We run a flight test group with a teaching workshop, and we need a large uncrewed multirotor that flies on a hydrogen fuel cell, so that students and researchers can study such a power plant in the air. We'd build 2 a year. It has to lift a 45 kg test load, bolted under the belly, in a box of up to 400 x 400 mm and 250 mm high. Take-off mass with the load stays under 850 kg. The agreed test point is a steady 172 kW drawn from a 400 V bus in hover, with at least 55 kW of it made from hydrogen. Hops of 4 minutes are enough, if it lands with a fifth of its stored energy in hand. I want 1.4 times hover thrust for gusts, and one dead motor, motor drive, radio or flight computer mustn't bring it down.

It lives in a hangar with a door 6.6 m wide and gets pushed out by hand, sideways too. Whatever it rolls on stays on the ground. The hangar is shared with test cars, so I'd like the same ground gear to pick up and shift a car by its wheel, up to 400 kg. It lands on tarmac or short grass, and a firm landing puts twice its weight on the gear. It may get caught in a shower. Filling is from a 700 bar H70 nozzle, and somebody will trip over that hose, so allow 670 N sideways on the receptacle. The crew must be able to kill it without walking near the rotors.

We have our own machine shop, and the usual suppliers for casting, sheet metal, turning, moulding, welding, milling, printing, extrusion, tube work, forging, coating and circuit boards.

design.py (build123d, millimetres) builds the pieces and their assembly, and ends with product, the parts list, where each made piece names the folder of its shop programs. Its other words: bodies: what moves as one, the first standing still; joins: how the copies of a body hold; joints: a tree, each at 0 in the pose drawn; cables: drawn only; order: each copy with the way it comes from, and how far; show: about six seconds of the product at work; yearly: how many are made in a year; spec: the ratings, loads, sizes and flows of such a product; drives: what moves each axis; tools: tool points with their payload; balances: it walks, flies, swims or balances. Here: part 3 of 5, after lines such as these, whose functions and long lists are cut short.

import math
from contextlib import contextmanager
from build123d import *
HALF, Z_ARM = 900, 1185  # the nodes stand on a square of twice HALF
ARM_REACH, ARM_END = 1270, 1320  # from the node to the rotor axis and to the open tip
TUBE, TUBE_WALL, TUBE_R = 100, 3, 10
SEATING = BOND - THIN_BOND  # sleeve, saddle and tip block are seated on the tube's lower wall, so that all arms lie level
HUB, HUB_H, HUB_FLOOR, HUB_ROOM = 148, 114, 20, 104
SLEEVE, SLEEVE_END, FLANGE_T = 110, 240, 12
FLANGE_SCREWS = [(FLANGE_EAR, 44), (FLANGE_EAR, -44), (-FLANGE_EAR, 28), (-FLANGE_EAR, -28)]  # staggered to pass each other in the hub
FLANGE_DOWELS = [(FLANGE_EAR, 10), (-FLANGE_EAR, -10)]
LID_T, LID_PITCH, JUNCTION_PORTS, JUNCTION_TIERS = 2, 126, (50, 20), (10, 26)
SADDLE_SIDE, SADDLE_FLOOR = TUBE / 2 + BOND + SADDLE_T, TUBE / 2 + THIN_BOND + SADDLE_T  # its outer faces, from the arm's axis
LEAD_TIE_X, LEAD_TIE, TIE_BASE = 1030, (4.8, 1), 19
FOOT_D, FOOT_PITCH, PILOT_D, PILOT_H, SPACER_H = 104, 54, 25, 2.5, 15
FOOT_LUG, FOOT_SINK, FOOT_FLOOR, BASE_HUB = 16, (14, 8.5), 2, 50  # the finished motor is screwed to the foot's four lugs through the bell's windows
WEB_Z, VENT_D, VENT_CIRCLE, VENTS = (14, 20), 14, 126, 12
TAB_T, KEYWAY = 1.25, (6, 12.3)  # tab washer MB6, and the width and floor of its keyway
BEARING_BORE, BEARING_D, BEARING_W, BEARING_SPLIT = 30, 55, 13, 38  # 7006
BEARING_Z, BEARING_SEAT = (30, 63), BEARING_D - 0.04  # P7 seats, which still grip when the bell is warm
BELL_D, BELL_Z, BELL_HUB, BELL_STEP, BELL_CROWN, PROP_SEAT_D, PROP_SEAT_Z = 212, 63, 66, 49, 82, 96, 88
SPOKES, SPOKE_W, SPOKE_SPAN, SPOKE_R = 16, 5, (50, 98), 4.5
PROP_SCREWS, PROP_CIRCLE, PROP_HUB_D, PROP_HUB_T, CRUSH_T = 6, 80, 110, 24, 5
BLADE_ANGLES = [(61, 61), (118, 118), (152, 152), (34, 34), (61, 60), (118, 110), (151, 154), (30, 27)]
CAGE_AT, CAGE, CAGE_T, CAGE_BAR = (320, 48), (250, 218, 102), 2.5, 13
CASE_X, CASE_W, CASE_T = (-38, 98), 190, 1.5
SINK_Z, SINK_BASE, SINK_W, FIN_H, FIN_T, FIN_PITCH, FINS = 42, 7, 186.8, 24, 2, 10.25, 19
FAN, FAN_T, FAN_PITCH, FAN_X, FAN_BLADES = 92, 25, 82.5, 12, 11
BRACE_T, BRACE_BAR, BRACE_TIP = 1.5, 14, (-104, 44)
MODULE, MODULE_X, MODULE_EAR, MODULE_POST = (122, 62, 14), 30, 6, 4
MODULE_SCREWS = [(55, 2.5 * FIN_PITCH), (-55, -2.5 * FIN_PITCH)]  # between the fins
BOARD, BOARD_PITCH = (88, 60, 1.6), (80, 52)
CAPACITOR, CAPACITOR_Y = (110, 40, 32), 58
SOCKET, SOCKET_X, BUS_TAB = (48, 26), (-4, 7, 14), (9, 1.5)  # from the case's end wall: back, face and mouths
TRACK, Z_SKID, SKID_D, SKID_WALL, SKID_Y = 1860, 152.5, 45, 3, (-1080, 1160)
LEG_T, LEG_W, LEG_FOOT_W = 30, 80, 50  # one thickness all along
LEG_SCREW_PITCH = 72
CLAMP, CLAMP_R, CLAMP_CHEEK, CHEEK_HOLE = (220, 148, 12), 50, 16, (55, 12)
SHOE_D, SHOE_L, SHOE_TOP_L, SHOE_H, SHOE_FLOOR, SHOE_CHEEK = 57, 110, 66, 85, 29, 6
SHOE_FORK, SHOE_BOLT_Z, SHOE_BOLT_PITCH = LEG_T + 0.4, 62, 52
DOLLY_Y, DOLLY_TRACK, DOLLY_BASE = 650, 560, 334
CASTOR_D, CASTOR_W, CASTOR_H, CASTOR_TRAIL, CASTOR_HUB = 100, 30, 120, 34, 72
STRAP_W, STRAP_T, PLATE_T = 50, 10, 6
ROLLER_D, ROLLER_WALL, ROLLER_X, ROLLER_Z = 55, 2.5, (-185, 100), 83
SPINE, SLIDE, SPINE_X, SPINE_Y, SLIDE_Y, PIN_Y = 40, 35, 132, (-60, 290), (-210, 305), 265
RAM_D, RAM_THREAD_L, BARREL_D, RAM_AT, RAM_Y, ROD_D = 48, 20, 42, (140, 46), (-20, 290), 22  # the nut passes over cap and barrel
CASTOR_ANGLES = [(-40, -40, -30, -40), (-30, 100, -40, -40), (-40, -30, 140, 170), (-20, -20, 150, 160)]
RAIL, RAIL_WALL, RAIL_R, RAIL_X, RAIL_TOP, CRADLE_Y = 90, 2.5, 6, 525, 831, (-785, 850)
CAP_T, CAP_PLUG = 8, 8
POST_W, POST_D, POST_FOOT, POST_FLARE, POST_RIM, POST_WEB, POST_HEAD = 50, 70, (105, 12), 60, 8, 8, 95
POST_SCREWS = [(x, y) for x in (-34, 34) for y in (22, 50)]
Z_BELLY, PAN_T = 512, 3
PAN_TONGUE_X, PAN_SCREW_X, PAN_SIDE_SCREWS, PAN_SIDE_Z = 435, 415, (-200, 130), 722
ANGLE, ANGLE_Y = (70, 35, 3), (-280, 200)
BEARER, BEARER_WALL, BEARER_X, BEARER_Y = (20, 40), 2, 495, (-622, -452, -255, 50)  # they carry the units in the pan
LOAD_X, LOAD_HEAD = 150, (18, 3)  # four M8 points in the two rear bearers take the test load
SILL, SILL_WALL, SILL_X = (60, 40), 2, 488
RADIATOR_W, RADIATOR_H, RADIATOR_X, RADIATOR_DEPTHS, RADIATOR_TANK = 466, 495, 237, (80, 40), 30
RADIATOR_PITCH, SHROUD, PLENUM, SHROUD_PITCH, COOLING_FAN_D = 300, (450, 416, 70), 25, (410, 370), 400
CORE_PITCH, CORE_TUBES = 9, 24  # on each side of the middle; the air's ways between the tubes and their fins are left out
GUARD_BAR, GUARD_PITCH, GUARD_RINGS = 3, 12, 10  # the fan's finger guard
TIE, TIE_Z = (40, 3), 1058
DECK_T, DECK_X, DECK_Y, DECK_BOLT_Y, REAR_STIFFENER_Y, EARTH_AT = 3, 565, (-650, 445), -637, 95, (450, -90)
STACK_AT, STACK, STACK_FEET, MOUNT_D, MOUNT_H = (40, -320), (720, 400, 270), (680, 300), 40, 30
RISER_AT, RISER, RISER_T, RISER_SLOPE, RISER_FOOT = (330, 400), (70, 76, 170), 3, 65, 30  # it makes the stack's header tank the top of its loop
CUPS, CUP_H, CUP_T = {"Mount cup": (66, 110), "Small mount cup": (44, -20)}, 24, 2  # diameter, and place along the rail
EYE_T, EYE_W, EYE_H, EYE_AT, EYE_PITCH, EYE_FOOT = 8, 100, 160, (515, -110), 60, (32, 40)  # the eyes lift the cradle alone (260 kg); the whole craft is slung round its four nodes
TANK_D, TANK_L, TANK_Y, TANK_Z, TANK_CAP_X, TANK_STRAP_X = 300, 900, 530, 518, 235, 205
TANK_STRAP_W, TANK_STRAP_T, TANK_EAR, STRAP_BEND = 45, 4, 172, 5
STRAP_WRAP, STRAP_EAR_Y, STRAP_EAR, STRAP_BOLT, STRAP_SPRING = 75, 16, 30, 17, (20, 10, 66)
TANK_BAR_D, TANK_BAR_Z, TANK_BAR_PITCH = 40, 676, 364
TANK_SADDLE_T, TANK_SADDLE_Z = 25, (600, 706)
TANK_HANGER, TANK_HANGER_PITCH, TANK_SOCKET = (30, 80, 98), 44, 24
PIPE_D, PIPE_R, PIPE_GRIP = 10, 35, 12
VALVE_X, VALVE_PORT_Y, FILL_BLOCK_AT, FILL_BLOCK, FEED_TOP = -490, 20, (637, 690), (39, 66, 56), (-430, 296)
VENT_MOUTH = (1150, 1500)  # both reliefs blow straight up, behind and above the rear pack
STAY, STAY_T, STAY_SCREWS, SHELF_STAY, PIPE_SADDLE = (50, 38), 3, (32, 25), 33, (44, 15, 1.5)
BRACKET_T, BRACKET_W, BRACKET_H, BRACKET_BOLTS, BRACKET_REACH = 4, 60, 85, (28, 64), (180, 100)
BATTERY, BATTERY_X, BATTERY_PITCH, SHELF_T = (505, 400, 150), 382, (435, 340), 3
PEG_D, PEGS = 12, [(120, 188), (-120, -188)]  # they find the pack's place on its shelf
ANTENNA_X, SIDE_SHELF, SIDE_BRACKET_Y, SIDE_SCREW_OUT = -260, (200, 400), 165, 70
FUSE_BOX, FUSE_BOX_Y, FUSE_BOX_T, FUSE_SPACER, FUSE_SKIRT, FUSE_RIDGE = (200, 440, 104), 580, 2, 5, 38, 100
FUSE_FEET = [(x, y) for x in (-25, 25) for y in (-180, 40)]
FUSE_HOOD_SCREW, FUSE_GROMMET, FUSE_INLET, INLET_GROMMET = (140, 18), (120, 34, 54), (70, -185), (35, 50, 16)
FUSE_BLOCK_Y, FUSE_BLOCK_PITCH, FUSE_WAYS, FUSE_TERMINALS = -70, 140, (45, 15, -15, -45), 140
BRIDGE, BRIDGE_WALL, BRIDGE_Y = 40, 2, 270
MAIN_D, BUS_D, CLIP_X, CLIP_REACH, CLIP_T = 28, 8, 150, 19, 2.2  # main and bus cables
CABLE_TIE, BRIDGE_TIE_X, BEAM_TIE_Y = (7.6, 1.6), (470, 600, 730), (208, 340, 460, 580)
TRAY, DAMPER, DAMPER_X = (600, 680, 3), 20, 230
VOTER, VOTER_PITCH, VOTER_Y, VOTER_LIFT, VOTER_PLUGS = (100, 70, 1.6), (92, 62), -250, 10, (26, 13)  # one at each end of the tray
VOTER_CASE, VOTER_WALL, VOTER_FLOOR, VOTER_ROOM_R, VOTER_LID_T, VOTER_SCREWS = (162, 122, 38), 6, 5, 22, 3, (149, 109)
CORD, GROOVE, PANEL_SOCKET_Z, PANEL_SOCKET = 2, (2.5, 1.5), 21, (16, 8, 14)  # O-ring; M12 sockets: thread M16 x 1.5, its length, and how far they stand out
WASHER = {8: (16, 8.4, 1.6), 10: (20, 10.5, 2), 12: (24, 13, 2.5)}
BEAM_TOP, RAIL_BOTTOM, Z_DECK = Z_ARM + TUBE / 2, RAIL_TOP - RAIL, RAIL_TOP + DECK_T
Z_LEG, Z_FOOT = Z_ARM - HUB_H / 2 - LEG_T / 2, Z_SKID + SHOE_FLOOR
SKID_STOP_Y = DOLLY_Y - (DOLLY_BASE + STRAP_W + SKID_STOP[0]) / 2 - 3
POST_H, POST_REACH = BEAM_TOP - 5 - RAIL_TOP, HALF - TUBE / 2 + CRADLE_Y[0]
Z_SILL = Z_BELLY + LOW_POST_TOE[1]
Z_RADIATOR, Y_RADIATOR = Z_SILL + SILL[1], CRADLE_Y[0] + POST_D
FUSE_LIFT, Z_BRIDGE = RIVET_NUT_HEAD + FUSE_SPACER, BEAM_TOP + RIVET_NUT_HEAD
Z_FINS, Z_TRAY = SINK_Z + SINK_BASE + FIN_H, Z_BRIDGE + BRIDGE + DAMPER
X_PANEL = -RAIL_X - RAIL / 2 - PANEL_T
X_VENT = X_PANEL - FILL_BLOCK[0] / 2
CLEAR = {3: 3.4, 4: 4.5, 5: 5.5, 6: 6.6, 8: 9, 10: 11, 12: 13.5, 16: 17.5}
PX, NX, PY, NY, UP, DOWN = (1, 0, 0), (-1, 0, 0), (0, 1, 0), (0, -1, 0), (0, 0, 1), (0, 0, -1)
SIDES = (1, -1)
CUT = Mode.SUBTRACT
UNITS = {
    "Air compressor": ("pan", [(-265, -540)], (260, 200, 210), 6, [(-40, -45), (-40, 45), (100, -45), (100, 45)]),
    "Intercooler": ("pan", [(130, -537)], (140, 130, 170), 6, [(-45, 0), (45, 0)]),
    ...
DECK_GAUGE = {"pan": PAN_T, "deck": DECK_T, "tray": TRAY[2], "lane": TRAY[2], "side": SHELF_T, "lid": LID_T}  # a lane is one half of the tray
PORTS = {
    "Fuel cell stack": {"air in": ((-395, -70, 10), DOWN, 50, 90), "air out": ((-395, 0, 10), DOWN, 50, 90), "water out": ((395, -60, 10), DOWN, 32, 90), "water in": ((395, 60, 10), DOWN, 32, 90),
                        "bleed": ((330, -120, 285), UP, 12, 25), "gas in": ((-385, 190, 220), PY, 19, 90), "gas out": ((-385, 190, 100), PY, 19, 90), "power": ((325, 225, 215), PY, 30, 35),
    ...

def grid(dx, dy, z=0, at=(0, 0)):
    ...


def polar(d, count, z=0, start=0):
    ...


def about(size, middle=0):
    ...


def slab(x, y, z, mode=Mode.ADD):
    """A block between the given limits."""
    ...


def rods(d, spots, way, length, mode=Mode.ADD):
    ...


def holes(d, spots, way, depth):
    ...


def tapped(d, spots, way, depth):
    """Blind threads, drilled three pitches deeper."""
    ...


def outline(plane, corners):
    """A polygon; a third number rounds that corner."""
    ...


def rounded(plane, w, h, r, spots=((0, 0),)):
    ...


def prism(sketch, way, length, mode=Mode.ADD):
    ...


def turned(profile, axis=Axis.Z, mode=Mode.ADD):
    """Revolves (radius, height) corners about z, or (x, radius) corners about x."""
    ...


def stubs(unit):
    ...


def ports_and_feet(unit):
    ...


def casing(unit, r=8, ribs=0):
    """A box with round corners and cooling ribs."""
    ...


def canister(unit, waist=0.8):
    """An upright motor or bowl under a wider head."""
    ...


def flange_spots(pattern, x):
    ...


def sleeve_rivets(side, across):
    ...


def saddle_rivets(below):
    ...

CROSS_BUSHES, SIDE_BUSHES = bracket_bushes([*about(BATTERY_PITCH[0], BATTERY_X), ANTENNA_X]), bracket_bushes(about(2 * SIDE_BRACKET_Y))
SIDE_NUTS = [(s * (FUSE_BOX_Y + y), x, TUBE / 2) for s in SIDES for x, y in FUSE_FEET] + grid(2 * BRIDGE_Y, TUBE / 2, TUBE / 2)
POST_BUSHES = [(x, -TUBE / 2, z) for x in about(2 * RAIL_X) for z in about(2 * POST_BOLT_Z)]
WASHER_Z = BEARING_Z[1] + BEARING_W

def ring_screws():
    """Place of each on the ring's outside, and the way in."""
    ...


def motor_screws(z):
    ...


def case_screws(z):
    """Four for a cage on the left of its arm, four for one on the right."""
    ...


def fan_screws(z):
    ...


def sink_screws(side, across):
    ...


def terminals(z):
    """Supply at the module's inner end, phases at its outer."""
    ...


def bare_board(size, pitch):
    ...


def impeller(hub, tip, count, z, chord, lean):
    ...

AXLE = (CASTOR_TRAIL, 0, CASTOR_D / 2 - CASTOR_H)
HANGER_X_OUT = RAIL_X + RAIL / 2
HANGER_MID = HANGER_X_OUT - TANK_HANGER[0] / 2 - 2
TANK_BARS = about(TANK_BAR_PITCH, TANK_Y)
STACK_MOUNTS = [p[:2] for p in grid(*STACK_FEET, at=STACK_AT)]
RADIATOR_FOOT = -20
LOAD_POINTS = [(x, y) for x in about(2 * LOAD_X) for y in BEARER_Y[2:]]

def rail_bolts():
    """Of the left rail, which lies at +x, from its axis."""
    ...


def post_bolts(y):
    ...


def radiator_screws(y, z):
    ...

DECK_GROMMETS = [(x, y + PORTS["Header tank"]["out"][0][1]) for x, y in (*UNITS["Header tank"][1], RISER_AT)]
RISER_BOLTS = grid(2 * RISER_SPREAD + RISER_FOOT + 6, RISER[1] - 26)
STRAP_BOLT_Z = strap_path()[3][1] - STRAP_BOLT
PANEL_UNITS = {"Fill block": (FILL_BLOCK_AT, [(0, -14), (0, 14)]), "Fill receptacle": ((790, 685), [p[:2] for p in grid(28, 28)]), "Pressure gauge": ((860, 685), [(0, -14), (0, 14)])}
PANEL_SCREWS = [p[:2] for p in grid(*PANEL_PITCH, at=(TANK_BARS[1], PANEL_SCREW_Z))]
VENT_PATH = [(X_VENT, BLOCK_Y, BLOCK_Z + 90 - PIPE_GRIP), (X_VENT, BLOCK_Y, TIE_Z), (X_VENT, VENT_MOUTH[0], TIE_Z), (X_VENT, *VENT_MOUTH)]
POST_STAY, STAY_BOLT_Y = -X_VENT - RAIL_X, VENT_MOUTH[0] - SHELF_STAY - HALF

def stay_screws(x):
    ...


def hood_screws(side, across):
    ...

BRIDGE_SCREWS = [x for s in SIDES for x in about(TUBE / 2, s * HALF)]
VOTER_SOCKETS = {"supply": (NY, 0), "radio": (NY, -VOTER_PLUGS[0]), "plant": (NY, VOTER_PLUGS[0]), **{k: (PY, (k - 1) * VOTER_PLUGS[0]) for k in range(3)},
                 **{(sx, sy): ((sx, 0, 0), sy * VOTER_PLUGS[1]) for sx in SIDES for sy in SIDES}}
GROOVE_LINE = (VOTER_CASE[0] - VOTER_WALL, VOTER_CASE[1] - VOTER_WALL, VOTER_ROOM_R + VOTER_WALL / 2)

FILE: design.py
def voter_socket(name, size=VOTER_CASE, out=0):
    """Where its axis meets the side of a case or board of that size, or so far outside it."""
    (u, v, _), along = VOTER_SOCKETS[name]
    return (u * (size[0] / 2 + out), along, PANEL_SOCKET_Z) if u else (along, v * (size[1] / 2 + out), PANEL_SOCKET_Z)


def make_voter_case():
    (w, d, h), (long, short, r) = VOTER_CASE, GROOVE_LINE
    top = Plane.XY.offset(h)
    with BuildPart() as case:
        prism(rounded(Plane.XY, w, d, 6), UP, h)
        prism(rounded(top, w - 2 * VOTER_WALL, d - 2 * VOTER_WALL, VOTER_ROOM_R), DOWN, h - VOTER_FLOOR, CUT)
        with BuildSketch(top) as groove:
            RectangleRounded(long + GROOVE[0], short + GROOVE[0], r + GROOVE[0] / 2)
            RectangleRounded(long - GROOVE[0], short - GROOVE[0], r - GROOVE[0] / 2, mode=CUT)
        prism(groove.sketch, DOWN, GROOVE[1], CUT)
        tapped(4, grid(*VOTER_SCREWS, h), DOWN, 9)
        tapped(4, grid(*VOTER_SCREWS), UP, 9)
        holes(3, grid(*VOTER_PITCH), UP, VOTER_FLOOR)
        for name, (way, _) in VOTER_SOCKETS.items():
            holes(PANEL_SOCKET[0], [voter_socket(name)], -Vector(way), VOTER_WALL + 1)
    return case.part


def make_voter_lid():
    with BuildPart() as lid:
        prism(rounded(Plane.XY, *VOTER_CASE[:2], 6), UP, VOTER_LID_T)
        holes(CLEAR[4], grid(*VOTER_SCREWS), UP, VOTER_LID_T)
    return lid.part


def make_voter_seal():
    """Lies on the groove's floor, drawn at its free thickness."""
    with BuildPart() as seal:
        with BuildSketch(Plane.XZ) as cord:
            with Locations((GROOVE_LINE[0] / 2, CORD / 2)):
                Circle(CORD / 2)
        sweep(cord.sketch, rounded(Plane.XY.offset(CORD / 2), *GROOVE_LINE).wire())
    return seal.part


def make_panel_socket():
    d, thread, out = PANEL_SOCKET
    with BuildPart() as socket:
        with BuildSketch():
            RegularPolygon(9, 6, major_radius=False)
        extrude(amount=3)
        turned([(0, -thread), (d / 2 - 0.8, -thread), (d / 2, 0.8 - thread), (d / 2, 1), (6, 1), (6, out), (0, out)])
    return socket.part


def make_voter_board():
    with BuildPart() as board:
        bare_board(VOTER, VOTER_PITCH)
    return board.part


# Bought units of the power plant

def make_fuel_cell_stack():
    w, d, h = STACK
    with BuildPart() as stack:
        prism(rounded(Plane.XY, w - 10, d - 16, 14), UP, h - 4)
        prism(rounded(Plane.XY.offset(h - 36), w, d, 18), UP, 10)  # flanges of case and lid
        rods(8, [(60 * k, s * (d / 2 - 4.5), h - 26) for k in range(-5, 6) for s in SIDES], UP, 4)
        for k in range(-5, 5):  # ribs
            slab(about(6, 60 * k + 30), about(d - 4), (6, h - 36))
            slab(about(6, 60 * k + 30), about(d - 60), (h - 4, h))
        rods(40, [(0, 0, h - 4)], UP, 4)  # membrane that lets stray hydrogen out
        for mouth, way, size, length in PORTS["Fuel cell stack"].values():
            if abs(mouth[0]) > w / 2 and not way[0]:  # elbows
                knee = Vector(mouth) - Vector(way) * length
                with Locations(knee):
                    Sphere(size / 2 + 2)
                rods(size, [knee], (-math.copysign(1, mouth[0]), 0, 0), abs(mouth[0]) - w / 2 + 20)
        stubs("Fuel cell stack")
        holes(8, grid(*STACK_FEET), UP, 22)
    return stack.part


def make_air_compressor():
    with BuildPart() as unit:
        prism(rounded(Plane.XY, 180, 120, 10, [(30, 0)]), UP, 50)
        rods(150, [(-70, 0, 110)], PX, 200)
        for x in range(-50, 130, 35):
            rods(158, [(x, 0, 110)], PX, 6)
        with Locations(Location((-100, 0, 110), (0, 90, 0))):
            Torus(68, 32)  # volute
            Cylinder(70, 62)
        rods(52, [(-170, 0, 110)], PX, 50)
        with Locations((-170, 0, 110)):
            Sphere(29)
        ports_and_feet("Air compressor")
    return unit.part


def make_humidifier():
    w, d, h = UNITS["Humidifier"][2]
    with BuildPart() as unit:
        prism(rounded(Plane.YZ.offset(-w / 2), d, h, 25, [(0, h / 2)]), PX, w)
        for x in (-160, 0, 160):
            prism(rounded(Plane.YZ.offset(x), d + 10, h - 5, 28, [(0, h / 2 + 7)]), PX, 8)
        ports_and_feet("Humidifier")
    return unit.part


def make_air_filter():
    w, d, h = UNITS["Air filter"][2]
    with BuildPart() as unit:
        casing("Air filter", 30)
        prism(rounded(Plane.XY.offset(h - 60), w + 6, d + 6, 32), UP, 8)
        prism(rounded(Plane.XY.offset(h), w - 50, 12, 5, [(0, 24 * k) for k in range(-3, 4)]), DOWN, 12, CUT)  # intake
        ports_and_feet("Air filter")
    return unit.part


def make_exhaust_valve():
    with BuildPart() as unit:
        canister("Exhaust valve")
        ports_and_feet("Exhaust valve")
        holes(46, [(0, 0, 0)], UP, 60)
    return unit.part


def make_pre_warmer():
    with BuildPart() as unit:
        casing("Pre-warmer", 12)
        ports_and_feet("Pre-warmer")
        holes(PIPE_D, [(0, 0, 0)], UP, PIPE_GRIP)
    return unit.part


def make_header_tank():
    w, d, h = UNITS["Header tank"][2]
    with BuildPart() as unit:
        prism(rounded(Plane.XY.offset(h / 2), w, d, 25), UP, h / 2 - 10)
        fillet(unit.edges().group_by(Axis.Z)[-1], 15)
        prism(rounded(Plane.XY, 26, 66, 8), UP, h / 2)  # its stand
        rods(46, [(0, 0, h - 10)], UP, 16)
        ports_and_feet("Header tank")
    return unit.part


def make_stop_station():
    with BuildPart() as unit:
        casing("Stop station")
        h = UNITS["Stop station"][2][2]
        turned([(0, h), (12, h), (12, h + 14), (20, h + 14), (20, h + 26, 8), (0, h + 26)])
        ports_and_feet("Stop station")
    return unit.part


def make_stop_receiver():
    with BuildPart() as unit:
        casing("Stop receiver")
        h = UNITS["Stop receiver"][2][2]
        turned([(0, h), (6, h), (6, h + 15), (3, h + 20), (3, h + 70, 2), (0, h + 70)])  # aerial
        ports_and_feet("Stop receiver")
    return unit.part


def make_junction_block():
    with BuildPart() as unit:
        casing("Junction block")
        reach, across = JUNCTION_PORTS
        with PolarLocations(0, 4):
            rods(12, [(reach, s * across, z) for s in SIDES for z in JUNCTION_TIERS], NX, 15)
        ports_and_feet("Junction block")
    return unit.part


def make_cased_unit(name, ribs=0):
    with BuildPart() as unit:
        casing(name, ribs=ribs)
        ports_and_feet(name)
    return unit.part


def make_round_unit(name):
    with BuildPart() as unit:
        canister(name)
        ports_and_feet(name)
    return unit.part


def radiator_threads():
    """Thread, mouth, way in, depth; the origin is the middle of the lower rear edge."""
    feet = [(8, (x, RADIATOR_FOOT, 0), UP, 16) for x in about(RADIATOR_PITCH)]
    ties = [(6, (x, 0, TIE_Z - Z_RADIATOR), NY, 12) for x in about(RADIATOR_PITCH)]
    return feet + ties + [(6, (x, 0, z + RADIATOR_H / 2), NY, 12) for x, z, _ in grid(*SHROUD_PITCH)]


def radiator(name, depth):
    w, h, tank = RADIATOR_W, RADIATOR_H, RADIATOR_TANK
    slab(about(w), (-depth, 0), (0, h))
    slab(about(w - 24), (-depth, 6 - depth), (tank + 8, h - tank + 10), CUT)
    slab(about(w), (-depth, 8 - depth), (0, tank - 2), CUT)
    tubes = [(CORE_PITCH * k, 4 + 1.5 * (k % 2) - depth) for k in range(-CORE_TUBES, CORE_TUBES + 1)]
    prism(outline(Plane.XY.offset(tank + 8), tubes + [(x, 9 - depth) for x, _ in (tubes[-1], tubes[0])]), UP, h - 2 * tank + 2)
    for z in (tank - 2, h - tank + 10):  # the header plates' crimped edges
        slab(about(w), (-depth - 2, -depth), (z, z + 10))
    for k in range(-7, 8):  # ribs and screw heads on the lower tank
        slab(about(3, 30 * k), (3 - depth, 8 - depth), (0, tank - 2))
    rods(12, [(x, 8 - depth, 13) for x in about(330)], NY, 6)
    slab(about(20, PORTS[name]["bleed"][0][0]), (-20, 0), (h, h + 22))
    stubs(name)
    for d, mouth, way, deep in radiator_threads():
        holes(d, [mouth], way, deep)


def make_stack_radiator():
    with BuildPart() as unit:
        slab((130, 180), (-5, 10), (4, 30))
        slab((130, 180), (10, 100), (-24, 30))  # manifold
        radiator("Stack radiator", RADIATOR_DEPTHS[0])
    return unit.part


def make_second_radiator():
    with BuildPart() as unit:
        slab((-215, -190), (-5, 48), (12, 36))  # elbow
        radiator("Second radiator", RADIATOR_DEPTHS[1])
    return unit.part


def make_fan_shroud():
    """Its plenum lies on the radiator at z = 0, open over the whole core."""
    (w, h, d), bore = SHROUD, COOLING_FAN_D + 6
    with BuildPart() as shroud:
        prism(rounded(Plane.XY, w, h, 10), UP, PLENUM)
        prism(rounded(Plane.XY, w - 6, h - 6, 7), UP, PLENUM - 3, CUT)
        rods(bore + 6, [(0, 0, PLENUM)], UP, d - PLENUM)
        holes(bore, [(0, 0, 0)], UP, d)
        rods(22, grid(*SHROUD_PITCH), UP, PLENUM)
        holes(15, grid(*SHROUD_PITCH, 3), UP, PLENUM)
        holes(CLEAR[6], grid(*SHROUD_PITCH), UP, 3)
        with Locations((0, 0, d - 4)):
            with PolarLocations(0, 3, 30, 180):
                Box(bore + 2, 8, 8)
        for k in range(1, GUARD_RINGS + 1):
            r = bore / 2 - k * GUARD_PITCH
            turned([(r, d - GUARD_BAR), (r + GUARD_BAR, d - GUARD_BAR), (r + GUARD_BAR, d), (r, d)])
        rods(140, [(0, 0, d - 10)], UP, 35)  # motor
        rods(12, [(0, 0, PLENUM + 6)], UP, d - PLENUM)
        stubs("Fan shroud")
    return shroud.part

def make_fan_wheel():
    hub = (PLENUM, SHROUD[2] - 10.2)
    with BuildPart() as wheel:
        rods(140, [(0, 0, hub[0])], UP, hub[1] - hub[0])
        impeller(126, COOLING_FAN_D - 8, 9, sum(hub) / 2, 64, 28)
        holes(12.1, [(0, 0, PLENUM + 5.8)], UP, SHROUD[2])
    return wheel.part


def make_hydrogen_tank():
    r, end = TANK_D / 2, TANK_L / 2 - 4
    half = [(TANK_CAP_X, r), (TANK_CAP_X, r - 4), (end, r - 4, r - 30), (end, 0)]
    with BuildPart() as tank:
        turned([*[(-c[0], *c[1:]) for c in half[::-1]], *half], Axis.X)
        rods(44, [(-end + 5, 0, 0)], NX, 15)  # boss, 1.125-12 UNF
        holes(28.6, [(-end - 10, 0, 0)], PX, 30)
    return tank.part


def make_dome_guard():
    r, end = TANK_D / 2, TANK_L / 2
    with BuildPart() as guard:
        turned([(TANK_CAP_X, r), (end, r, r - 26), (end, 23), (end - 4, 23), (end - 4, r - 4, r - 30), (TANK_CAP_X, r - 4)], Axis.X)
    return guard.part


def make_tank_valve():
    """About the tank's middle."""
    boss = -TANK_L / 2 - 6
    with BuildPart() as valve:
        prism(rounded(Plane.YZ.offset(boss), 80, 60, 10), NX, 62)
        rods(28.6, [(boss, 0, 0)], PX, 26)
        rods(44, [(VALVE_X, 0, 30)], UP, 62)  # solenoid
        stubs("Tank valve")
        holes(PIPE_D, [(VALVE_X, y, -30) for y in about(2 * VALVE_PORT_Y)], UP, PIPE_GRIP)
    return valve.part


def panel_ports_and_feet(unit):
    stubs(unit)
    holes(6, [(0, *spot) for spot in PANEL_UNITS[unit][1]], NX, 12)


def make_fill_block():
    """On the panel at x = 0. The gauge's port lies on the tank's side of the check valve, and the relief's opens into the vent."""
    x = X_VENT - X_PANEL
    with BuildPart() as block:
        slab((0, -FILL_BLOCK[0]), about(FILL_BLOCK[1]), about(FILL_BLOCK[2]))
        rods(22, [(x, 0, -45)], UP, 135)
        rods(30, [(x, 0, 48)], UP, 26)
        rods(20, [(x, 0, 61)], NY, 70)  # hand valve
        rods(34, [(x, -70, 61)], NY, 14)
        holes(PIPE_D, [(x, 0, -45), (x, 0, 90 - PIPE_GRIP)], UP, PIPE_GRIP)
        panel_ports_and_feet("Fill block")
    return block.part


def make_fill_receptacle():  # H70
    with BuildPart() as unit:
        turned([(0, 0), (0, 28), (-34, 28), (-34, 15), (-50, 15), (-50, 10), (-55, 10), (-55, 12.5), (-80, 12.5), (-80, 6), (-60, 6), (-60, 0)], Axis.X)
        panel_ports_and_feet("Fill receptacle")
    return unit.part


def make_pressure_gauge():
    with BuildPart() as unit:
        turned([(0, 0), (0, 26), (-30, 26), (-30, 28), (-36, 28), (-36, 24), (-34, 24), (-34, 0)], Axis.X)
        panel_ports_and_feet("Pressure gauge")
    return unit.part


def make_battery_pack():
    w, d, h = BATTERY
    with BuildPart() as pack:
        prism(rounded(Plane.XY, w, d, 12), UP, h)
        chamfer(pack.edges().group_by(Axis.Z)[-1], 5)
        prism(rounded(Plane.XY.offset(h - 35), w + 6, d + 6, 15), UP, 6)
        prism(rounded(Plane.XY.offset(h), 80, d - 80, 15, [(110 * k - 165, 0) for k in range(4)]), DOWN, 3, CUT)
        with BuildSketch(Plane.XY.offset(h / 2)) as handles:
            with GridLocations(w, d / 2, 2, 2):
                RectangleRounded(104, 144, 24)
                RectangleRounded(80, 120, 12, mode=CUT)
        prism(handles.sketch, UP, 16)
        with Locations(*[(*p, 0) for p in PEGS]):
            Cylinder(PEG_D / 2, 4, align=(Align.CENTER, Align.CENTER, Align.MAX))
        with Locations(*[(*p, -4) for p in PEGS]):
            Cone(2, PEG_D / 2, 10, align=(Align.CENTER, Align.CENTER, Align.MAX))
        stubs("Battery pack")
        holes(8, grid(*BATTERY_PITCH), UP, 18)
    return pack.part


def make_antenna():
    with BuildPart() as antenna:
        turned([(0, 0), (16, 0), (16, 30), (40, 34), (40, 58, 16), (0, 58)])
        stubs("Antenna")
        holes(6, [(0, 0, 0)], UP, 12)
    return antenna.part


# Where each copy goes, what moves with what, what is joined, and in which order

PLACES, BODIES, JOINS, JOINTS, DRIVES, ORDER = {}, {"airframe": []}, [], [], [], []
benches = [ORDER]
HERE = [Pos()]


def world(place, point):
    return [round(v, 3) for v in (place * Pos(point)).position]


def heading(place, way):
    return [round(v, 5) + 0 for v in (place * Pos(way)).position - place.position]


def copy_at(name, place):
    PLACES.setdefault(name, []).append(place)
    return f"{name}-{len(PLACES[name])}"


def step(copies, way, travel):
    benches[-1].append({"put": list(copies), "from": list(way), "travel": travel})


def put(name, places, way=UP, travel=150):
    """Copies that come from the given way, in their own frame; those that come alike share a step."""
    copies, alike = [copy_at(name, place) for place in places], {}
    for copy, place in zip(copies, places):
        alike.setdefault(tuple(heading(place, way)), []).append(copy)
    for direction, several in alike.items():
        step(several, direction, travel)
    return copies


def put_unit(parts, way, travel=150):
    """The parts of one bought unit, as (name, place)."""
    copies = [copy_at(name, place) for name, place in parts]
    step(copies, way, travel)
    return copies


@contextmanager
def aside(name, way, travel=150):
    """What is put within is built on the bench first, and comes as one."""
    benches.append([])
    yield
    steps = benches.pop()
    benches[-1].append({"group": name, "steps": steps})
    step([f"@{name}"], way, travel)


def seats(frames, spots, way):
    return [frame * Plane(spot, z_dir=way).location for frame in frames for spot in spots]


def screws(kind, d, length, frames, spots, way, sunk=5):
    """Heads at the spots, facing the way."""
    return put(f"{kind} screw M{d}x{length}", seats(frames, spots, way), UP, length + sunk)


def nuts(d, frames, spots, way):
    return put(f"Lock nut M{d}", seats(frames, spots, way), UP, 4 * d)


def washers(d, frames, spots, way):
    """Where a head or nut would bear on a tube's wall and its bush, or sink into aluminium; returns the spots on top of them."""
    put(f"Plain washer M{d}", seats(frames, spots, way), UP, 4 * d)
    return [Vector(spot) + Vector(way) * WASHER[d][2] for spot in spots]


def bolts(d, length, frames, spots, way, grip, kind="Cap", washer=False):
    screws(kind, d, length, frames, spots, way)
    far, back = [Vector(spot) - Vector(way) * grip for spot in spots], -Vector(way)
    nuts(d, frames, washers(d, frames, far, back) if washer else far, back)


def rivets(frames, spots, way, length=16):
    put(f"Blind rivet 6.4x{length}", seats(frames, spots, way), UP, length + 5)


def wind(name, places, onto=None, how="tie"):
    """Tape, rubber strip and ties, which are wound where they sit."""
    for place in places:
        copy = copy_at(name, place)
        benches[-1].append({"put": [copy], "in_place": "wound"})
        join([copy], [onto] if onto else [], how)


def join(these, those, how):
    JOINS.extend([a, b, how] for a in these for b in those)


def hinge(name, on, copies, place, at=(0, 0, 0), axis=UP):
    BODIES[name] = list(copies)
    JOINTS.append({"name": name, "type": "hinge", "on": on, "moves": name, "at": world(place, at), "axis": heading(place, axis)})


def stand_unit(name, spots):
    deck, _, _, d, feet = UNITS[name]
    put(name, spots, UP, 300)
    screws("Button", d, 2 * d, spots, [(*p, -DECK_GAUGE[deck]) for p in feet], DOWN)


def stand_units(deck, frames):
    """Each frame lies on the deck's top."""
    for name, (on, places, *_) in UNITS.items():
        if on == deck:
            stand_unit(name, [frame * Pos(*p, 0) for frame in frames for p in places])


ARMS = [Rot(0, 0, 90 * k) * Pos(HALF, s * HALF, Z_ARM) for k in range(4) for s in (-1, 1)]
CORNERS = [(-1, -1), (1, -1), (-1, 1), (1, 1)]
NODES = [Pos(sx * HALF, sy * HALF, Z_ARM) for sx, sy in CORNERS]
ENDS = [Rot(0, 0, a) for a in (0, 180)]
FLANGE_HEADS = flange_spots(FLANGE_SCREWS, HUB / 2 + FLANGE_T)
CROSS_BEAMS = [end * Pos(0, -HALF, BEAM_TOP) for end in ENDS]
BRACKET_HEADS = [(0, BRACKET_T, -z) for z in BRACKET_BOLTS]


def fit_dolly(k, dolly):
    """Pinned shut, as it carries a skid."""
    halves = []
    for s, tube, gusset in ((1, "Dolly spine", "Spine gusset"), (-1, "Dolly slide", "Slide gusset")):
        half = dolly * Pos(0, s * DOLLY_BASE / 2, 0)
        with aside(f"{tube.lower()} {k + 1}", heading(dolly, UP if s > 0 else NY), 600):
            strap = put("Dolly strap", [half])
            hangers = put("Roller hanger", [half * Pos(x, 0, 0) for x in (ROLLER_X[0], ROLLER_X[1] - PLATE_T)], DOWN)
            roller = put("Dolly roller", [half], NX, 320)
            plate = put(gusset, [half], DOWN)
            bar = put(tube, [dolly], PY, 560)
            join(hangers, strap + roller, "weld")  # MAG fillets
            join(plate, strap + bar + hangers[1:], "weld")
            join(put("Skid chock", [half * end for end in ENDS]), strap, "weld")
            if s > 0:
                put("Dolly ram", [dolly * Pos(RAM_AT[0], 0, RAM_AT[1])], NY, 400)
                put("Ram nut", seats([half], [(RAM_AT[0], PLATE_T / 2, RAM_AT[1])], PY), UP, 140)
        halves.append((half, strap))
    nuts(16, [dolly], [(RAM_AT[0], -DOLLY_BASE / 2 - PLATE_T / 2, RAM_AT[1])], NY)
    join(put("Lock pin", [dolly * Pos(SPINE_X, PIN_Y, CASTOR_H)], UP, 60), [f"Dolly spine-{k + 1}"], "snap")
    stems = [world(half, (x, 0, CASTOR_H)) for x in about(DOLLY_TRACK)[::-1] for half, _ in halves]
    for n, (stem, angle) in enumerate(zip(stems, CASTOR_ANGLES[k]), 4 * k + 1):
        castor = Pos(*stem) * Rot(0, 0, angle)
        wheel = castor * Pos(AXLE) * Rot(90, 0, 0)
        _, fork, *rim = put_unit([("Castor head", castor), ("Castor fork", castor), ("Castor hub", wheel), ("Castor tyre", wheel)], DOWN, 40)
        hinge(f"swivel {n}", "airframe", [fork], castor)
        hinge(f"wheel {n}", f"swivel {n}", rim, castor, AXLE, PY)
    nuts(12, HERE, [(x, y, z + STRAP_T) for x, y, z in stems], UP)
    return [strap[0] for _, strap in halves]


def fit_bushes(name, tube, frame, spots, way):
    join([tube], put(name, seats([frame], spots, way), DOWN, TUBE + 5), "glue")


def fit_beam(name, place, way, **bushes):
    """Returns the frames of its two sleeves."""
    ends = [place * end * Pos(-HALF, 0, 0) for end in ENDS]
    with aside(f"{name.lower()} {len(PLACES.get(name, [])) + 1}", way):
        tube = put(name, [place])
        join(tube, put("Root sleeve", ends, NX, 200), "glue")
        for kind, spots in bushes.items():
            fit_bushes(f"{kind} bush", *tube, place, spots, PY)
        for s in SIDES:
            rivets(ends, sleeve_rivets(s, SLEEVE), (0, s, 0))
        if name == "Side beam":
            join(tube, put("Rivet nut", seats([place], SIDE_NUTS, UP), UP, 20), "crimp")
    return ends


def fit_hub(k, way):
    with aside(f"node {k + 1}", way):
        hub = put("Node hub", [NODES[k]])
        faces = [NODES[k] * Rot(0, 0, 90 * n) for n in range(4)]
        join(hub, put("Dowel", seats(faces, flange_spots(FLANGE_DOWELS, HUB / 2 - 10), PX), UP, 20), "press")


def fit_frame():
    def cross_beam(k):
        ends = fit_beam("Cross beam", ENDS[k] * Pos(0, -HALF, Z_ARM), UP, Beam=CROSS_BUSHES, Post=POST_BUSHES)
        fit_hub(2 * k, NX)
        fit_hub(2 * k + 1, PX)
        screws("Cap", 10, 30, ends, FLANGE_HEADS, PX)

    cross_beam(0)
    sides = [end for s in SIDES for end in fit_beam("Side beam", Pos(s * HALF, 0, Z_ARM) * Rot(0, 0, 90), PY, Beam=SIDE_BUSHES)]
    with aside("rear frame", PY):
        cross_beam(1)
    screws("Cap", 10, 30, sides, FLANGE_HEADS, PX)
    for k, arm in enumerate(ARMS):
        with aside(f"arm {k + 1}", heading(arm, PX)):
            tube = put("Arm", [arm])
            parts = put("Root sleeve", [arm], NX, 200) + put("Inverter saddle", [arm], DOWN) + put("Tip block", [arm * Pos(ARM_REACH, 0, -SEATING)], PX)
            join(tube, parts, "glue")
            for s in SIDES:
                rivets([arm], sleeve_rivets(s, SLEEVE), (0, s, 0))
            rivets([arm], saddle_rivets(SADDLE_FLOOR), DOWN)
    screws("Cap", 10, 30, ARMS, FLANGE_HEADS, PX)


def fit_gear():
    roots = [Pos(sx * HALF, sy * HALF, 0) * ENDS[sx < 0] for sx, sy in CORNERS]
    shoes = [root * Pos(TRACK - HALF, 0, Z_SKID) for root in roots]
    put("Leg", roots, DOWN)
    put("Leg clamp", [root * Pos(0, 0, Z_LEG - LEG_T / 2) for root in roots], DOWN)
    heads = washers(12, roots, [(x, 0, Z_LEG - LEG_T / 2 - CLAMP[2]) for x in about(LEG_SCREW_PITCH)], DOWN)  # hardened
    screws("Cap", 12, 65, roots, heads, DOWN)  # class 12.9, at 110 N m
    put("Skid shoe", shoes, DOWN)
    bolts(8, 55, shoes, [(SHOE_FORK / 2 + SHOE_CHEEK, 0, SHOE_BOLT_Z)], PX, SHOE_FORK + 2 * SHOE_CHEEK, "Button")
    skids = put("Skid", [Pos(s * TRACK, 0, Z_SKID) for s in (-1, 1)], PY, 2200)
    bolts(8, 70, shoes, [(SHOE_D / 2, y, 0) for y in about(SHOE_BOLT_PITCH)], PX, SHOE_D, "Button")
    stops = [Pos(sx * TRACK, sy * SKID_STOP_Y, Z_SKID) * ENDS[sx < 0] for sx, sy in CORNERS]
    put("Skid stop", stops, DOWN)
    bolts(8, 70, stops, [(SHOE_D / 2, 0, 0)], PX, SHOE_D, "Button")
    return skids


def fit_cradle():
    front = [Pos(s * RAIL_X, CRADLE_Y[0], RAIL_TOP) for s in SIDES]
    rear = [Pos(s * RAIL_X, CRADLE_Y[1], RAIL_TOP) * ENDS[1] for s in SIDES]
    put("Post head", front, PY)
    put("Cradle post", front + rear, PY)
    screws("Cap", 10, 180, front, washers(10, front, post_bolts(-POST_REACH - TUBE), NY), NY)
    screws("Cap", 10, 120, rear, washers(10, rear, post_bolts(-TUBE), NY), NY)
    for s, hand in zip(SIDES, ("Left", "Right")):
        axis = Pos(s * RAIL_X, 0, RAIL_TOP - RAIL / 2)
        with aside(f"{hand.lower()} rail", DOWN):
            tube = put(f"{hand} rail", [axis])
            fit_bushes("Rail bush", *tube, axis, [(s * x, y, RAIL / 2) for x, y in rail_bolts()], DOWN)
            join(tube, put("Rail cap", [axis * Pos(0, y + end * CAP_T, 0) * Rot(-90 * end, 0, 0) for y, end in zip(CRADLE_Y, SIDES)], DOWN, 30), "glue")
        put(f"{hand} radiator post", [Pos(s * RAIL_X, CRADLE_Y[0], RAIL_BOTTOM)], DOWN)
    heads = [(x, y, POST_FOOT[1]) for x, y in POST_SCREWS]
    screws("Cap", 8, 120, front, heads, UP)
    bolts(8, 120, rear, heads, UP, POST_FOOT[1] + RAIL, washer=True)


def fit_radiators():
    feet = radiator_screws(Y_RADIATOR + RADIATOR_FOOT, Z_SILL)
    with aside("sill", NY):
        fit_bushes("Sill bush", *put("Radiator sill", HERE), Pos(), feet, UP)
    for s, name in ((-1, "Stack radiator"), (1, "Second radiator")):
        core = Pos(s * RADIATOR_X, Y_RADIATOR, Z_RADIATOR)
        fan = core * Pos(0, 0, RADIATOR_H / 2) * Rot(-90, 0, 0)
        with aside(name.lower(), PY, 200):
            put(name, [core])
            shroud, wheel = put_unit([("Fan shroud", fan), ("Fan wheel", fan)], PY)
            screws("Button", 6, 12, [fan], grid(*SHROUD_PITCH, 3), UP)
        hinge(f"{name.lower()} fan", "airframe", [wheel], fan)
        DRIVES.append({"joint": f"{name.lower()} fan", "by": [shroud, wheel], "rated": 5, "peak": 7, "speed": 24000, "brake": False})
    screws("Cap", 8, 80, HERE, [(x, y, Z_BELLY) for x, y, _ in feet if abs(x) > RADIATOR_X], DOWN)
    screws("Cap", 8, 55, HERE, washers(8, HERE, [p for p in feet if abs(p[0]) < RADIATOR_X], DOWN), DOWN)
    put("Radiator tie", [Pos(0, Y_RADIATOR, TIE_Z)], PY)
    face = Y_RADIATOR + TIE[1]
    screws("Button", 6, 12, HERE, radiator_screws(face, TIE_Z), PY)
    screws("Button", 6, 10, HERE, [(x, face, TIE_Z) for x in about(2 * RAIL_X)], PY)


def fit_plant():
    with aside("plant deck", UP, 900):
        deck = put("Plant deck", [Pos(0, 0, RAIL_TOP)])
        rows = [Pos(0, y, RAIL_TOP) for y in (*about(STACK_FEET[1], STACK_AT[1]), REAR_STIFFENER_Y)]
        stiffeners = put("Deck stiffener", rows, DOWN)
        join(deck, stiffeners, "weld")  # TIG stitches
        for stiffener, row in zip(stiffeners, rows[:2]):
            fit_bushes("Sill bush", stiffener, row, [(x, 0, -SILL[1]) for x in about(STACK_FEET[0], STACK_AT[0])], UP)
        join(deck, put("Deck grommet", [Pos(*p, Z_DECK) for p in DECK_GROMMETS], UP, 20), "glue")
        stack = Pos(*STACK_AT, Z_DECK + MOUNT_H)
        with aside("stack", UP, 300):
            put("Fuel cell stack", [stack])
            put("Stack mount", [Pos(*p, Z_DECK) for p in STACK_MOUNTS], DOWN, 30)
        screws("Cap", 8, 55, HERE, washers(8, HERE, [(*p, RAIL_TOP - SILL[1]) for p in STACK_MOUNTS], DOWN), DOWN)
        stand_units("deck", [Pos(0, 0, Z_DECK)])
        riser = Pos(*RISER_AT, Z_DECK)
        with aside("raised header tank", UP):
            put("Header riser", [riser])
            stand_unit("Header tank", [riser * Pos(0, 0, RISER[2])])
        bolts(6, 16, [riser * Pos(0, 0, RISER_T)], RISER_BOLTS, UP, RISER_T + DECK_T, "Button")
        bolts(6, 16, HERE, [(*EARTH_AT, Z_DECK)], UP, DECK_T)
    for s, hand in zip(SIDES, ("Left", "Right")):
        with aside(f"{hand.lower()} pan angle", DOWN):
            angle = put(f"{hand} pan angle", HERE)
            join(angle, put("Clinch nut M6", seats(HERE, [(s * (HANGER_X_OUT - PAN_T - ANGLE[2]), y, PAN_SIDE_Z) for y in PAN_SIDE_SCREWS], (-s, 0, 0)), UP, 10), "press")
    bolts(8, 110, HERE, [(x, DECK_BOLT_Y, Z_DECK) for x in about(2 * RAIL_X)], UP, DECK_T + RAIL, washer=True)
    eyes, under = [Pos(0, EYE_AT[1], Z_DECK) * end * Pos(EYE_AT[0], 0, 0) for end in ENDS], DECK_T + RAIL + ANGLE[2]
    put("Lifting eye", eyes)
    bolts(8, 120, eyes, [(0, y, EYE_T) for y in about(EYE_PITCH)], UP, EYE_T + under)
    for name, (_, y) in CUPS.items():
        cups = [Pos(x, y, Z_DECK) for x in about(2 * RAIL_X)]
        put(name, cups)
        bolts(8, 110, cups, [(0, 0, CUP_T)], UP, CUP_T + under)
    with aside("belly", DOWN, 320):
        pan = put("Belly pan", HERE)
        bearers = put("Pan bearer", [Pos(0, y, Z_BELLY) for y in BEARER_Y])
        join(pan, bearers, "weld")  # TIG stitches
        for bearer, y in zip(bearers[2:], BEARER_Y[2:]):
            join([bearer], put("Load bush", [Pos(x, y, Z_BELLY + BEARER[1]) for x in about(2 * LOAD_X)], UP, 60), "glue")
        stand_units("pan", [Pos(0, 0, Z_BELLY)])
    screws("Button", 6, 12, HERE, [(x, CRADLE_Y[0] + POST_D / 2, Z_BELLY - PAN_T) for x in about(2 * PAN_SCREW_X)], DOWN)
    for s in SIDES:
        screws("Button", 6, 12, HERE, [(s * HANGER_X_OUT, y, PAN_SIDE_Z) for y in PAN_SIDE_SCREWS], (s, 0, 0))
    under_pan = washers(8, HERE, [(*p, Z_BELLY - PAN_T) for p in LOAD_POINTS], DOWN)
    put("Load spacer", seats(HERE, under_pan, DOWN), UP, 30)


def fit_tank():
    tank = Pos(0, TANK_Y, TANK_Z)
    cradles = [tank * Pos(x, 0, 0) for x in about(2 * TANK_STRAP_X)]
    with aside("tank rack", DOWN, 300):
        bars = put("Tank bar", [Pos(0, y, TANK_BAR_Z) for y in TANK_BARS])
        saddles = put("Tank saddle", cradles, PX, 800)
        join(bars, saddles, "glue")
        for bar, y in zip(bars, TANK_BARS):
            join([bar], put("Tank hanger", [Pos(0, y, RAIL_BOTTOM) * end * Pos(HANGER_X_OUT, 0, 0) for end in ENDS], PX, 40), "glue")
        with aside("tank", DOWN, 200):
            vessel, *guards = put_unit([("Hydrogen tank", tank), *[("Dome guard", tank * end) for end in ENDS]], DOWN)
            join([vessel], guards, "glue")  # by the tank's maker
            wind("Tank liner", cradles, vessel, "glue")
            valve, = put("Tank valve", [tank], NX, 40)
        put("Tank strap", [cradle * end for cradle in cradles for end in ENDS], DOWN, 260)
        screws("Cap", 8, 20, cradles, [(0, y, TANK_SADDLE_Z[0] - TANK_Z - TANK_STRAP_T) for y in about(2 * TANK_EAR)], DOWN)
        screws("Cap", 8, 120, cradles, [(0, -STRAP_EAR_Y, STRAP_BOLT_Z)], NY)
        put("Strap spring", seats(cradles, [(0, STRAP_EAR_Y, STRAP_BOLT_Z)], PY), UP, 95)
        nuts(8, cradles, washers(8, cradles, [(0, STRAP_EAR_Y + STRAP_SPRING[2], STRAP_BOLT_Z)], PY), PY)
    on_deck, on_rail = ([(x, y, z) for x in about(2 * HANGER_MID) for y in about(TANK_HANGER_PITCH, bar)] for bar, z in zip(TANK_BARS, (Z_DECK, RAIL_TOP)))
    screws("Cap", 8, 110, HERE, on_deck, UP)
    screws("Cap", 8, 110, HERE, washers(8, HERE, on_rail, UP), UP)
    panel = Pos(-HANGER_X_OUT, 0, 0)
    with aside("valve panel", NX):
        put("Valve panel", [panel])
        for name, ((y, z), feet) in PANEL_UNITS.items():
            put(name, [Pos(X_PANEL, y, z)], NX)
            screws("Button", 6, 20, [panel], [(0, y + u, z + v) for u, v in feet], PX)
    screws("Cap", 8, 25, HERE, [(X_PANEL, y, z) for y, z in PANEL_SCREWS], NX)
    # a ferrule bites on each end, under a union nut that is part of the port and can be undone
    join(put("Feed pipe", HERE, DOWN, 340), [valve, "Pre-warmer-1"], "crimp")
    join(put("Fill pipe", HERE, DOWN, 260), [valve, "Fill block-1"], "crimp")
    post, shelf = stays = [Plane((X_VENT, CRADLE_Y[1] - POST_D, TIE_Z), NX, NY).location, Plane((X_VENT, VENT_MOUTH[0], BEAM_TOP + SHELF_T), PY, UP).location]
    put("Post stay", [post], UP, 30)
    screws("Button", 6, 10, [post], [(-POST_STAY, 0, STAY_T)], UP)
    put("Shelf stay", [shelf])
    bolts(6, 20, [shelf], [(-SHELF_STAY, 0, STAY_T)], UP, STAY_T + SHELF_T + BRACKET_T, "Button")
    vent = put("Vent pipe", HERE, UP, 40)
    join(vent, ["Fill block-1"], "crimp")
    join(vent, put("Pipe saddle", stays, PX, 30), "clamp")
    bolts(6, 16, stays, stay_screws(PIPE_SADDLE[2] - PIPE_D / 2), PX, PIPE_SADDLE[2] + STAY_T, "Button")
    join(vent, put("Vent cap", [Pos(VENT_PATH[-1])], UP, 30), "press")


def fit_batteries():
    shelves = [beam * Pos(BATTERY_X, 0, 0) for beam in CROSS_BEAMS]
    inner, outer = ([shelf * Pos(x, 0, 0) * end * Pos(0, TUBE / 2, 0) for shelf in shelves for x in about(BATTERY_PITCH[0])] for end in ENDS)
    put("Battery bracket", inner + outer, PY, 50)
    bolts(8, 120, outer, BRACKET_HEADS, PY, TUBE + 2 * BRACKET_T)
    put("Battery shelf", shelves)
    put("Battery pack", [shelf * Pos(0, 0, SHELF_T) for shelf in shelves])
    screws("Cap", 8, 20, shelves, grid(*BATTERY_PITCH, -BRACKET_T), DOWN)


def fit_voter(k, case):
    board, lid = case * Pos(0, 0, VOTER_FLOOR + VOTER_LIFT), case * Pos(0, 0, VOTER_CASE[2])
    sockets = {name: case * Plane(voter_socket(name), z_dir=way).location for name, (way, _) in VOTER_SOCKETS.items()}
    with aside(f"voter {k}", UP):
        put("Voter case", [case])
        put("Power socket", [sockets.pop("supply")], UP, 20)
        put("Panel socket", list(sockets.values()), UP, 20)
        put("Board spacer", [board * Pos(p) for p in grid(*VOTER_PITCH, -VOTER_LIFT)])
        put("Voter board", [board])
        screws("Cap", 3, 16, [board], grid(*VOTER_PITCH, VOTER[2]), UP)
        put("Voter seal", [lid * Pos(0, 0, -GROOVE[1])], UP, 20)
        put("Voter lid", [lid])
        screws("Button", 4, 10, [lid], grid(*VOTER_SCREWS, VOTER_LID_T), UP)
    screws("Button", 4, 10, [case], grid(*VOTER_SCREWS, -TRAY[2]), DOWN)


def fit_top():
    sides = [end * Pos(HALF, 0, BEAM_TOP) for end in ENDS]
    masts = [beam * Pos(ANTENNA_X, -TUBE / 2, 0) * ENDS[1] for beam in CROSS_BEAMS]
    props = [side * Pos(TUBE / 2, y, 0) * Rot(0, 0, -90) for side in sides for y in about(2 * SIDE_BRACKET_Y)]
    put("Small bracket", masts + props, PY, 50)
    bolts(8, 120, masts + props, BRACKET_HEADS, PY, TUBE + BRACKET_T, washer=True)
    put("Antenna", [mast * Pos(0, SIDE_SCREW_OUT, 0) for mast in masts])
    screws("Button", 6, 12, masts, [(0, SIDE_SCREW_OUT, -BRACKET_T)], DOWN)
    put("Side shelf", sides)
    bolts(6, 16, props, [(0, SIDE_SCREW_OUT, SHELF_T)], UP, SHELF_T + BRACKET_T, "Button")
    stand_units("side", [side * Pos(0, 0, SHELF_T) for side in sides])

    for k, (node, (sx, sy)) in enumerate(zip(NODES, CORNERS), 1):
        lid, box = node * Pos(0, 0, HUB_H / 2), Pos(sx * HALF, sy * FUSE_BOX_Y, BEAM_TOP + FUSE_LIFT) * ENDS[sy < 0]
        with aside(f"node lid {k}", UP):
            put("Node lid", [lid])
            stand_units("lid", [lid * Pos(0, 0, LID_T)])
        screws("Button", 4, 6, [lid], grid(LID_PITCH, LID_PITCH, LID_T), UP)
        put("Fuse box spacer", [box * Pos(x, y, -FUSE_SPACER) for x, y in FUSE_FEET])
        with aside(f"fuse box {k}", UP):
            tray = put("Fuse tray", [box])
            for s in SIDES:
                join(tray, put("Clinch nut M4", seats([box], hood_screws(s, FUSE_BOX[0] - 4 * FUSE_BOX_T), (-s, 0, 0)), UP, 10), "press")
            join(tray, put("Inlet grommet" if sx == sy else "Blind grommet", [box * Pos(*FUSE_INLET, FUSE_BOX_T)], UP, 20), "glue")
            for name, end in zip(("Fuse grommet", "Bus grommet" if sx == sy else "Loop grommet"), ENDS):
                join(tray, put(name, [box * end * Pos(0, FUSE_BOX[1] / 2, FUSE_GROMMET[2]) * Rot(-90, 0, 0)], UP, 20), "glue")
            put("Fuse block", [box * Pos(0, FUSE_BLOCK_Y, FUSE_BOX_T)])
            screws("Button", 5, 12, [box], [(x, FUSE_BLOCK_Y, 0) for x in about(FUSE_BLOCK_PITCH)], DOWN)
        screws("Button", 6, 20, [box], [(x, y, FUSE_BOX_T) for x, y in FUSE_FEET], UP)
        put("Fuse hood", [box])
        for s in SIDES:
            screws("Button", 4, 8, [box], hood_screws(s, FUSE_BOX[0]), (s, 0, 0))

    bridges = [end * Pos(0, -BRIDGE_Y, Z_BRIDGE) for end in ENDS]
    with aside("avionics", UP):
        put("Avionics tray", [Pos(0, 0, Z_TRAY)])
        top = Pos(0, 0, Z_TRAY + TRAY[2])
        stand_units("tray", [top])
        stand_units("lane", [top * end for end in ENDS])
        for k, end in enumerate(ENDS, 1):
            fit_voter(k, top * end * Pos(0, VOTER_Y, 0))
        put("Tray damper", [bridge * Pos(x, 0, BRIDGE) for bridge in bridges for x in about(2 * DAMPER_X)], DOWN, 30)
        nuts(6, [top], grid(2 * DAMPER_X, 2 * BRIDGE_Y), UP)
        tubes = put("Bridge tube", bridges, DOWN)
        screws("Button", 6, 10, bridges, [(x, 0, BRIDGE - BRIDGE_WALL) for x in about(2 * DAMPER_X)], DOWN, BRIDGE)
        put("Cable clip", [bridge * Pos(CLIP_X - CLIP_REACH, 0, 0) * Rot(180, 0, 0) for bridge in bridges], UP, 40)
        rivets(bridges, [(CLIP_X - CLIP_REACH, 0, -CLIP_T)], DOWN, 12)
    screws("Button", 6, 16, bridges, [(x, 0, BRIDGE_WALL) for x in BRIDGE_SCREWS], UP, BRIDGE)
    for tube, bridge, side, beam in zip(tubes, bridges, sides, ("Side beam-1", "Side beam-2")):
        ties = [bridge * Plane((s * x, 0, BRIDGE / 2), x_dir=NY, z_dir=NX).location for s in SIDES for x in BRIDGE_TIE_X]
        wind("Bridge tie", ties[:-2], tube, "tie")
        wind("Main lead tie", ties[-2:], tube, "tie")
        wind("Beam tie", [side * Plane((0, s * y, -TUBE / 2), x_dir=PX, z_dir=NY).location for s in SIDES for y in BEAM_TIE_Y], beam, "tie")


def inverter_frame(arm, s):
    return arm * Plane((CAGE_AT[0], s * SADDLE_SIDE, CAGE_AT[1]), x_dir=PX, z_dir=(0, s, 0)).location


def socket_frames(cage):
    """Of the supply socket, which faces the node, and the phase socket."""
    return [cage * Pos(CASE_X[0] + CASE_T / 2, 0, 0) * ENDS[1], cage * Pos(CASE_X[1] - CASE_T / 2, 0, 0)]


def fit_inverters():
    """Each power stage is wired to its two sockets on the bench, and closes its case on a bead of sealant."""
    cages = [(inverter_frame(arm, s), s) for arm in ARMS for s in SIDES]
    frames = [cage for cage, _ in cages]
    for k, cage in enumerate(frames, 1):
        with aside(f"cage {k}", heading(cage, UP), 30):
            join(put("Cage back", [cage]), put("Cage front", [cage]), "weld")  # TIG stitches
    put("Inverter case", frames, UP, 105)
    for s in SIDES:
        screws("Button", 5, 10, [cage for cage, side in cages if side == s], [p for p in case_screws(CAGE_T + CASE_T) if p[1] * s > 0], UP, CAGE[2])
    for k, cage in enumerate(frames, 1):
        module = cage * Pos(MODULE_X, 0, SINK_Z) * Rot(180, 0, 0)
        board = module * Pos(0, 0, MODULE[2] + MODULE_POST)
        with aside(f"power stage {k}", heading(cage, UP), 100):
            sink = put("Heat sink", [cage])
            put("Power module", [module], UP, 30)
            screws("Cap", 5, 12, [module], [(x, -y, MODULE_EAR) for x, y in MODULE_SCREWS], UP)
            join(sink, put("Link capacitor", [module * Pos(0, CAPACITOR_Y, 0)], UP, 50), "glue")
            put("Control board", [board], UP, 30)
            screws("Button", 3, 8, [board], grid(*BOARD_PITCH, BOARD[2]), UP)
            for name, socket in zip(("Supply socket", "Phase socket"), socket_frames(cage)):
                put(name, [socket], DOWN, 30)
            screws("Button", 5, 8, [module], terminals(MODULE[2] + BUS_TAB[1]), UP)
            put("Lead grommet", socket_frames(cage), PX, 30)
    for s in SIDES:
        screws("Button", 3, 8, frames, sink_screws(s, CASE_W), (0, s, 0))
    for s in SIDES:
        put("Inverter fan", [cage * Pos(FAN_X, s * FAN / 2, Z_FINS) for cage in frames], UP, 40)
    put("Lead brace", [cage * Pos(0, 0, Z_FINS + FAN_T) for cage in frames], UP, 30)
    screws("Fan", 4, 55, frames, [(x, y, z + BRACE_T * (x < FAN_X)) for x, y, z in fan_screws(Z_FINS + FAN_T)], UP)

def fit_motor(k, arm, lower):
    """The motor is built, balanced and run in on the bench; its four screws are reached through the windows of the bell."""
    name = f"{'lower' if lower else 'upper'} rotor {k + 1}"
    flip, clockwise, out = Rot(180 * lower, 0, 0), (k + lower) % 2 == 0, DOWN if lower else UP
    seat = arm * Pos(ARM_REACH, 0, 0) * flip * Pos(0, 0, TUBE / 2)
    foot = seat * Pos(0, 0, SPACER_H * lower)
    blade = BLADE_ANGLES[k][lower]
    windows_over_screws = min(range(blade, blade + 360, 360 // PROP_SCREWS), key=lambda a: abs(math.remainder(a, 360 / SPOKES)))
    bell = Pos(foot.position) * Rot(0, 0, windows_over_screws) * flip
    if lower:
        put("Motor spacer", [seat], UP, 30)
    put("Motor foot", [foot], UP, 30)
    screws("Cap", 8, 20 + SPACER_H * lower, [foot], grid(FOOT_PITCH, FOOT_PITCH, WEB_Z[0] - FOOT_SINK[1]), UP, FOOT_SINK[1] + 5)
    with aside(f"motor of {name}", out, 30):
        base = put("Motor base", [foot])
        spindle = put("Motor spindle", [foot], DOWN, 100)
        core, _ = put_unit([("Stator core", foot), ("Stator winding", foot)], out, 70)
        join(base, spindle, "press")
        join(base, [core], "glue")
        with aside(f"bell of {name}", out, 70):
            moving = put("Motor bell", [bell])
            ring = put("Magnet ring", [bell], DOWN, 60)
            for spot, inward in ring_screws():
                moving += screws("Countersunk", 3, 10, [bell], [spot], -Vector(inward))
            for z, way in zip(BEARING_Z, (DOWN, UP)):
                _, outer = put_unit([(part, foot * Pos(0, 0, z)) for part in ("Bearing inner ring", "Bearing outer ring")], heading(foot, way), 60)
                join(moving[:1], [outer], "press")
                moving.append(outer)
                if way == DOWN:
                    put("Bearing sleeve", [foot * Pos(0, 0, z + BEARING_W)], UP, 60)
        put("Tab washer", [foot * Pos(0, 0, WASHER_Z)], UP, 30)
        put("Spindle nut", [foot * Pos(0, 0, WASHER_Z + TAB_T)], UP, 30)  # at 80 N m
    screws("Cap", 6, 16, [foot], motor_screws(WEB_Z[1]), UP, PROP_SEAT_Z - WEB_Z[1])
    crush = bell * Pos(0, 0, PROP_SEAT_Z + PROP_HUB_T)
    moving += put(f"Propeller {'CW' if clockwise else 'CCW'}", [Pos(*world(crush, (0, 0, -PROP_HUB_T / 2))) * Rot(0, 0, blade)], out, 100)
    moving += put("Crush plate", [crush], UP, 40)
    moving += screws("Button", 8, 45, [crush], polar(PROP_CIRCLE, PROP_SCREWS, CRUSH_T), UP)
    hinge(name, "airframe", moving + ring, Pos(foot.position), axis=DOWN if clockwise else UP)  # forward is the sense that lifts
    DRIVES.append({"joint": name, "by": [core, *ring], "rated": 38, "peak": 55, "speed": 18000, "brake": False})


def fit_tapes():
    for k, arm in enumerate(ARMS):
        for name in ("Arm wrap", f"{('Red', 'Yellow', 'Green', 'Blue')[k // 2]} tape band"):
            wind(name, [arm], f"Arm-{k + 1}", "glue")
        wind("Lead tie", [arm * Pos(LEAD_TIE_X, TUBE / 2, 0)], f"Arm-{k + 1}", "glue")


DOLLIES = [Pos(sx * TRACK, sy * DOLLY_Y, 0) * ENDS[sx < 0] for sx in (-1, 1) for sy in (-1, 1)]
straps = []
for number, place in enumerate(DOLLIES):
    with aside(f"dolly {number + 1}", UP):
        straps += fit_dolly(number, place)
with aside("frame on its gear", UP):
    fit_frame()
    for number, skid in enumerate(fit_gear()):
        join([skid], straps[4 * number:4 * number + 4], "rests")
fit_cradle()
fit_batteries()
fit_radiators()
fit_plant()
fit_tank()
fit_top()
fit_inverters()
for number, place in enumerate(ARMS):
    fit_motor(number, place, 0)
    fit_motor(number, place, 1)
fit_tapes()


# Cables and hoses
# Each ends at its port. Plugs, lugs, hose clamps, the union nuts of the braided gas lines and the lacing from lead to lead are left out

CABLES = []
ORANGE, PHASE, RED, WHITE, HOSE, BRAID = "#e8650c plastic", "#9c2f1a rubber", "#c62a1c rubber", "#d8d8d2 plastic", "black rubber", "stainless steel"


def lay(d, finish, *runs):
    """Straight from corner to corner, each bent to four diameters or to what the straights beside it allow."""
    corners = [Vector(c) for run in runs for c in (run if isinstance(run, list) else [run])]
    legs = [b - a for a, b in zip(corners, corners[1:])]
    turns = [0, *(math.tan(math.radians(a.get_angle(b) / 2)) for a, b in zip(legs, legs[1:])), 0]
    room = [leg.length / (a + b + 1e-9) for leg, a, b in zip(legs, turns, turns[1:])]
    setback = [0, *(max(turn * min(max(4 * d, 30), a, b), 1) for turn, a, b in zip(turns[1:], room, room[1:])), 0]
    through = []
    for k, leg in enumerate(legs):
        way = leg.normalized()
        for point in (corners[k] + way * setback[k], corners[k + 1] - way * setback[k + 1]):
            if not through or math.dist(point, through[-1][1]) > 0.5:
                through.append(["airframe", [round(v, 2) for v in point], [round(v, 4) + 0 for v in way]])
    CABLES.append({"d": d, "finish": finish, "through": through})


def at(frame, *points):
    return [Vector(world(frame, point)) for point in points]


def leave(unit, port, lead=0, copy=0):
    """A port's mouth, and the first corner so far in front of it."""
    mouth, way = PORTS[unit][port][:2]
    return at(PLACES[unit][copy], mouth, *[Vector(mouth) + Vector(way) * lead] * (lead > 0))


def enter(unit, port, lead=0, copy=0):
    return leave(unit, port, lead, copy)[::-1]
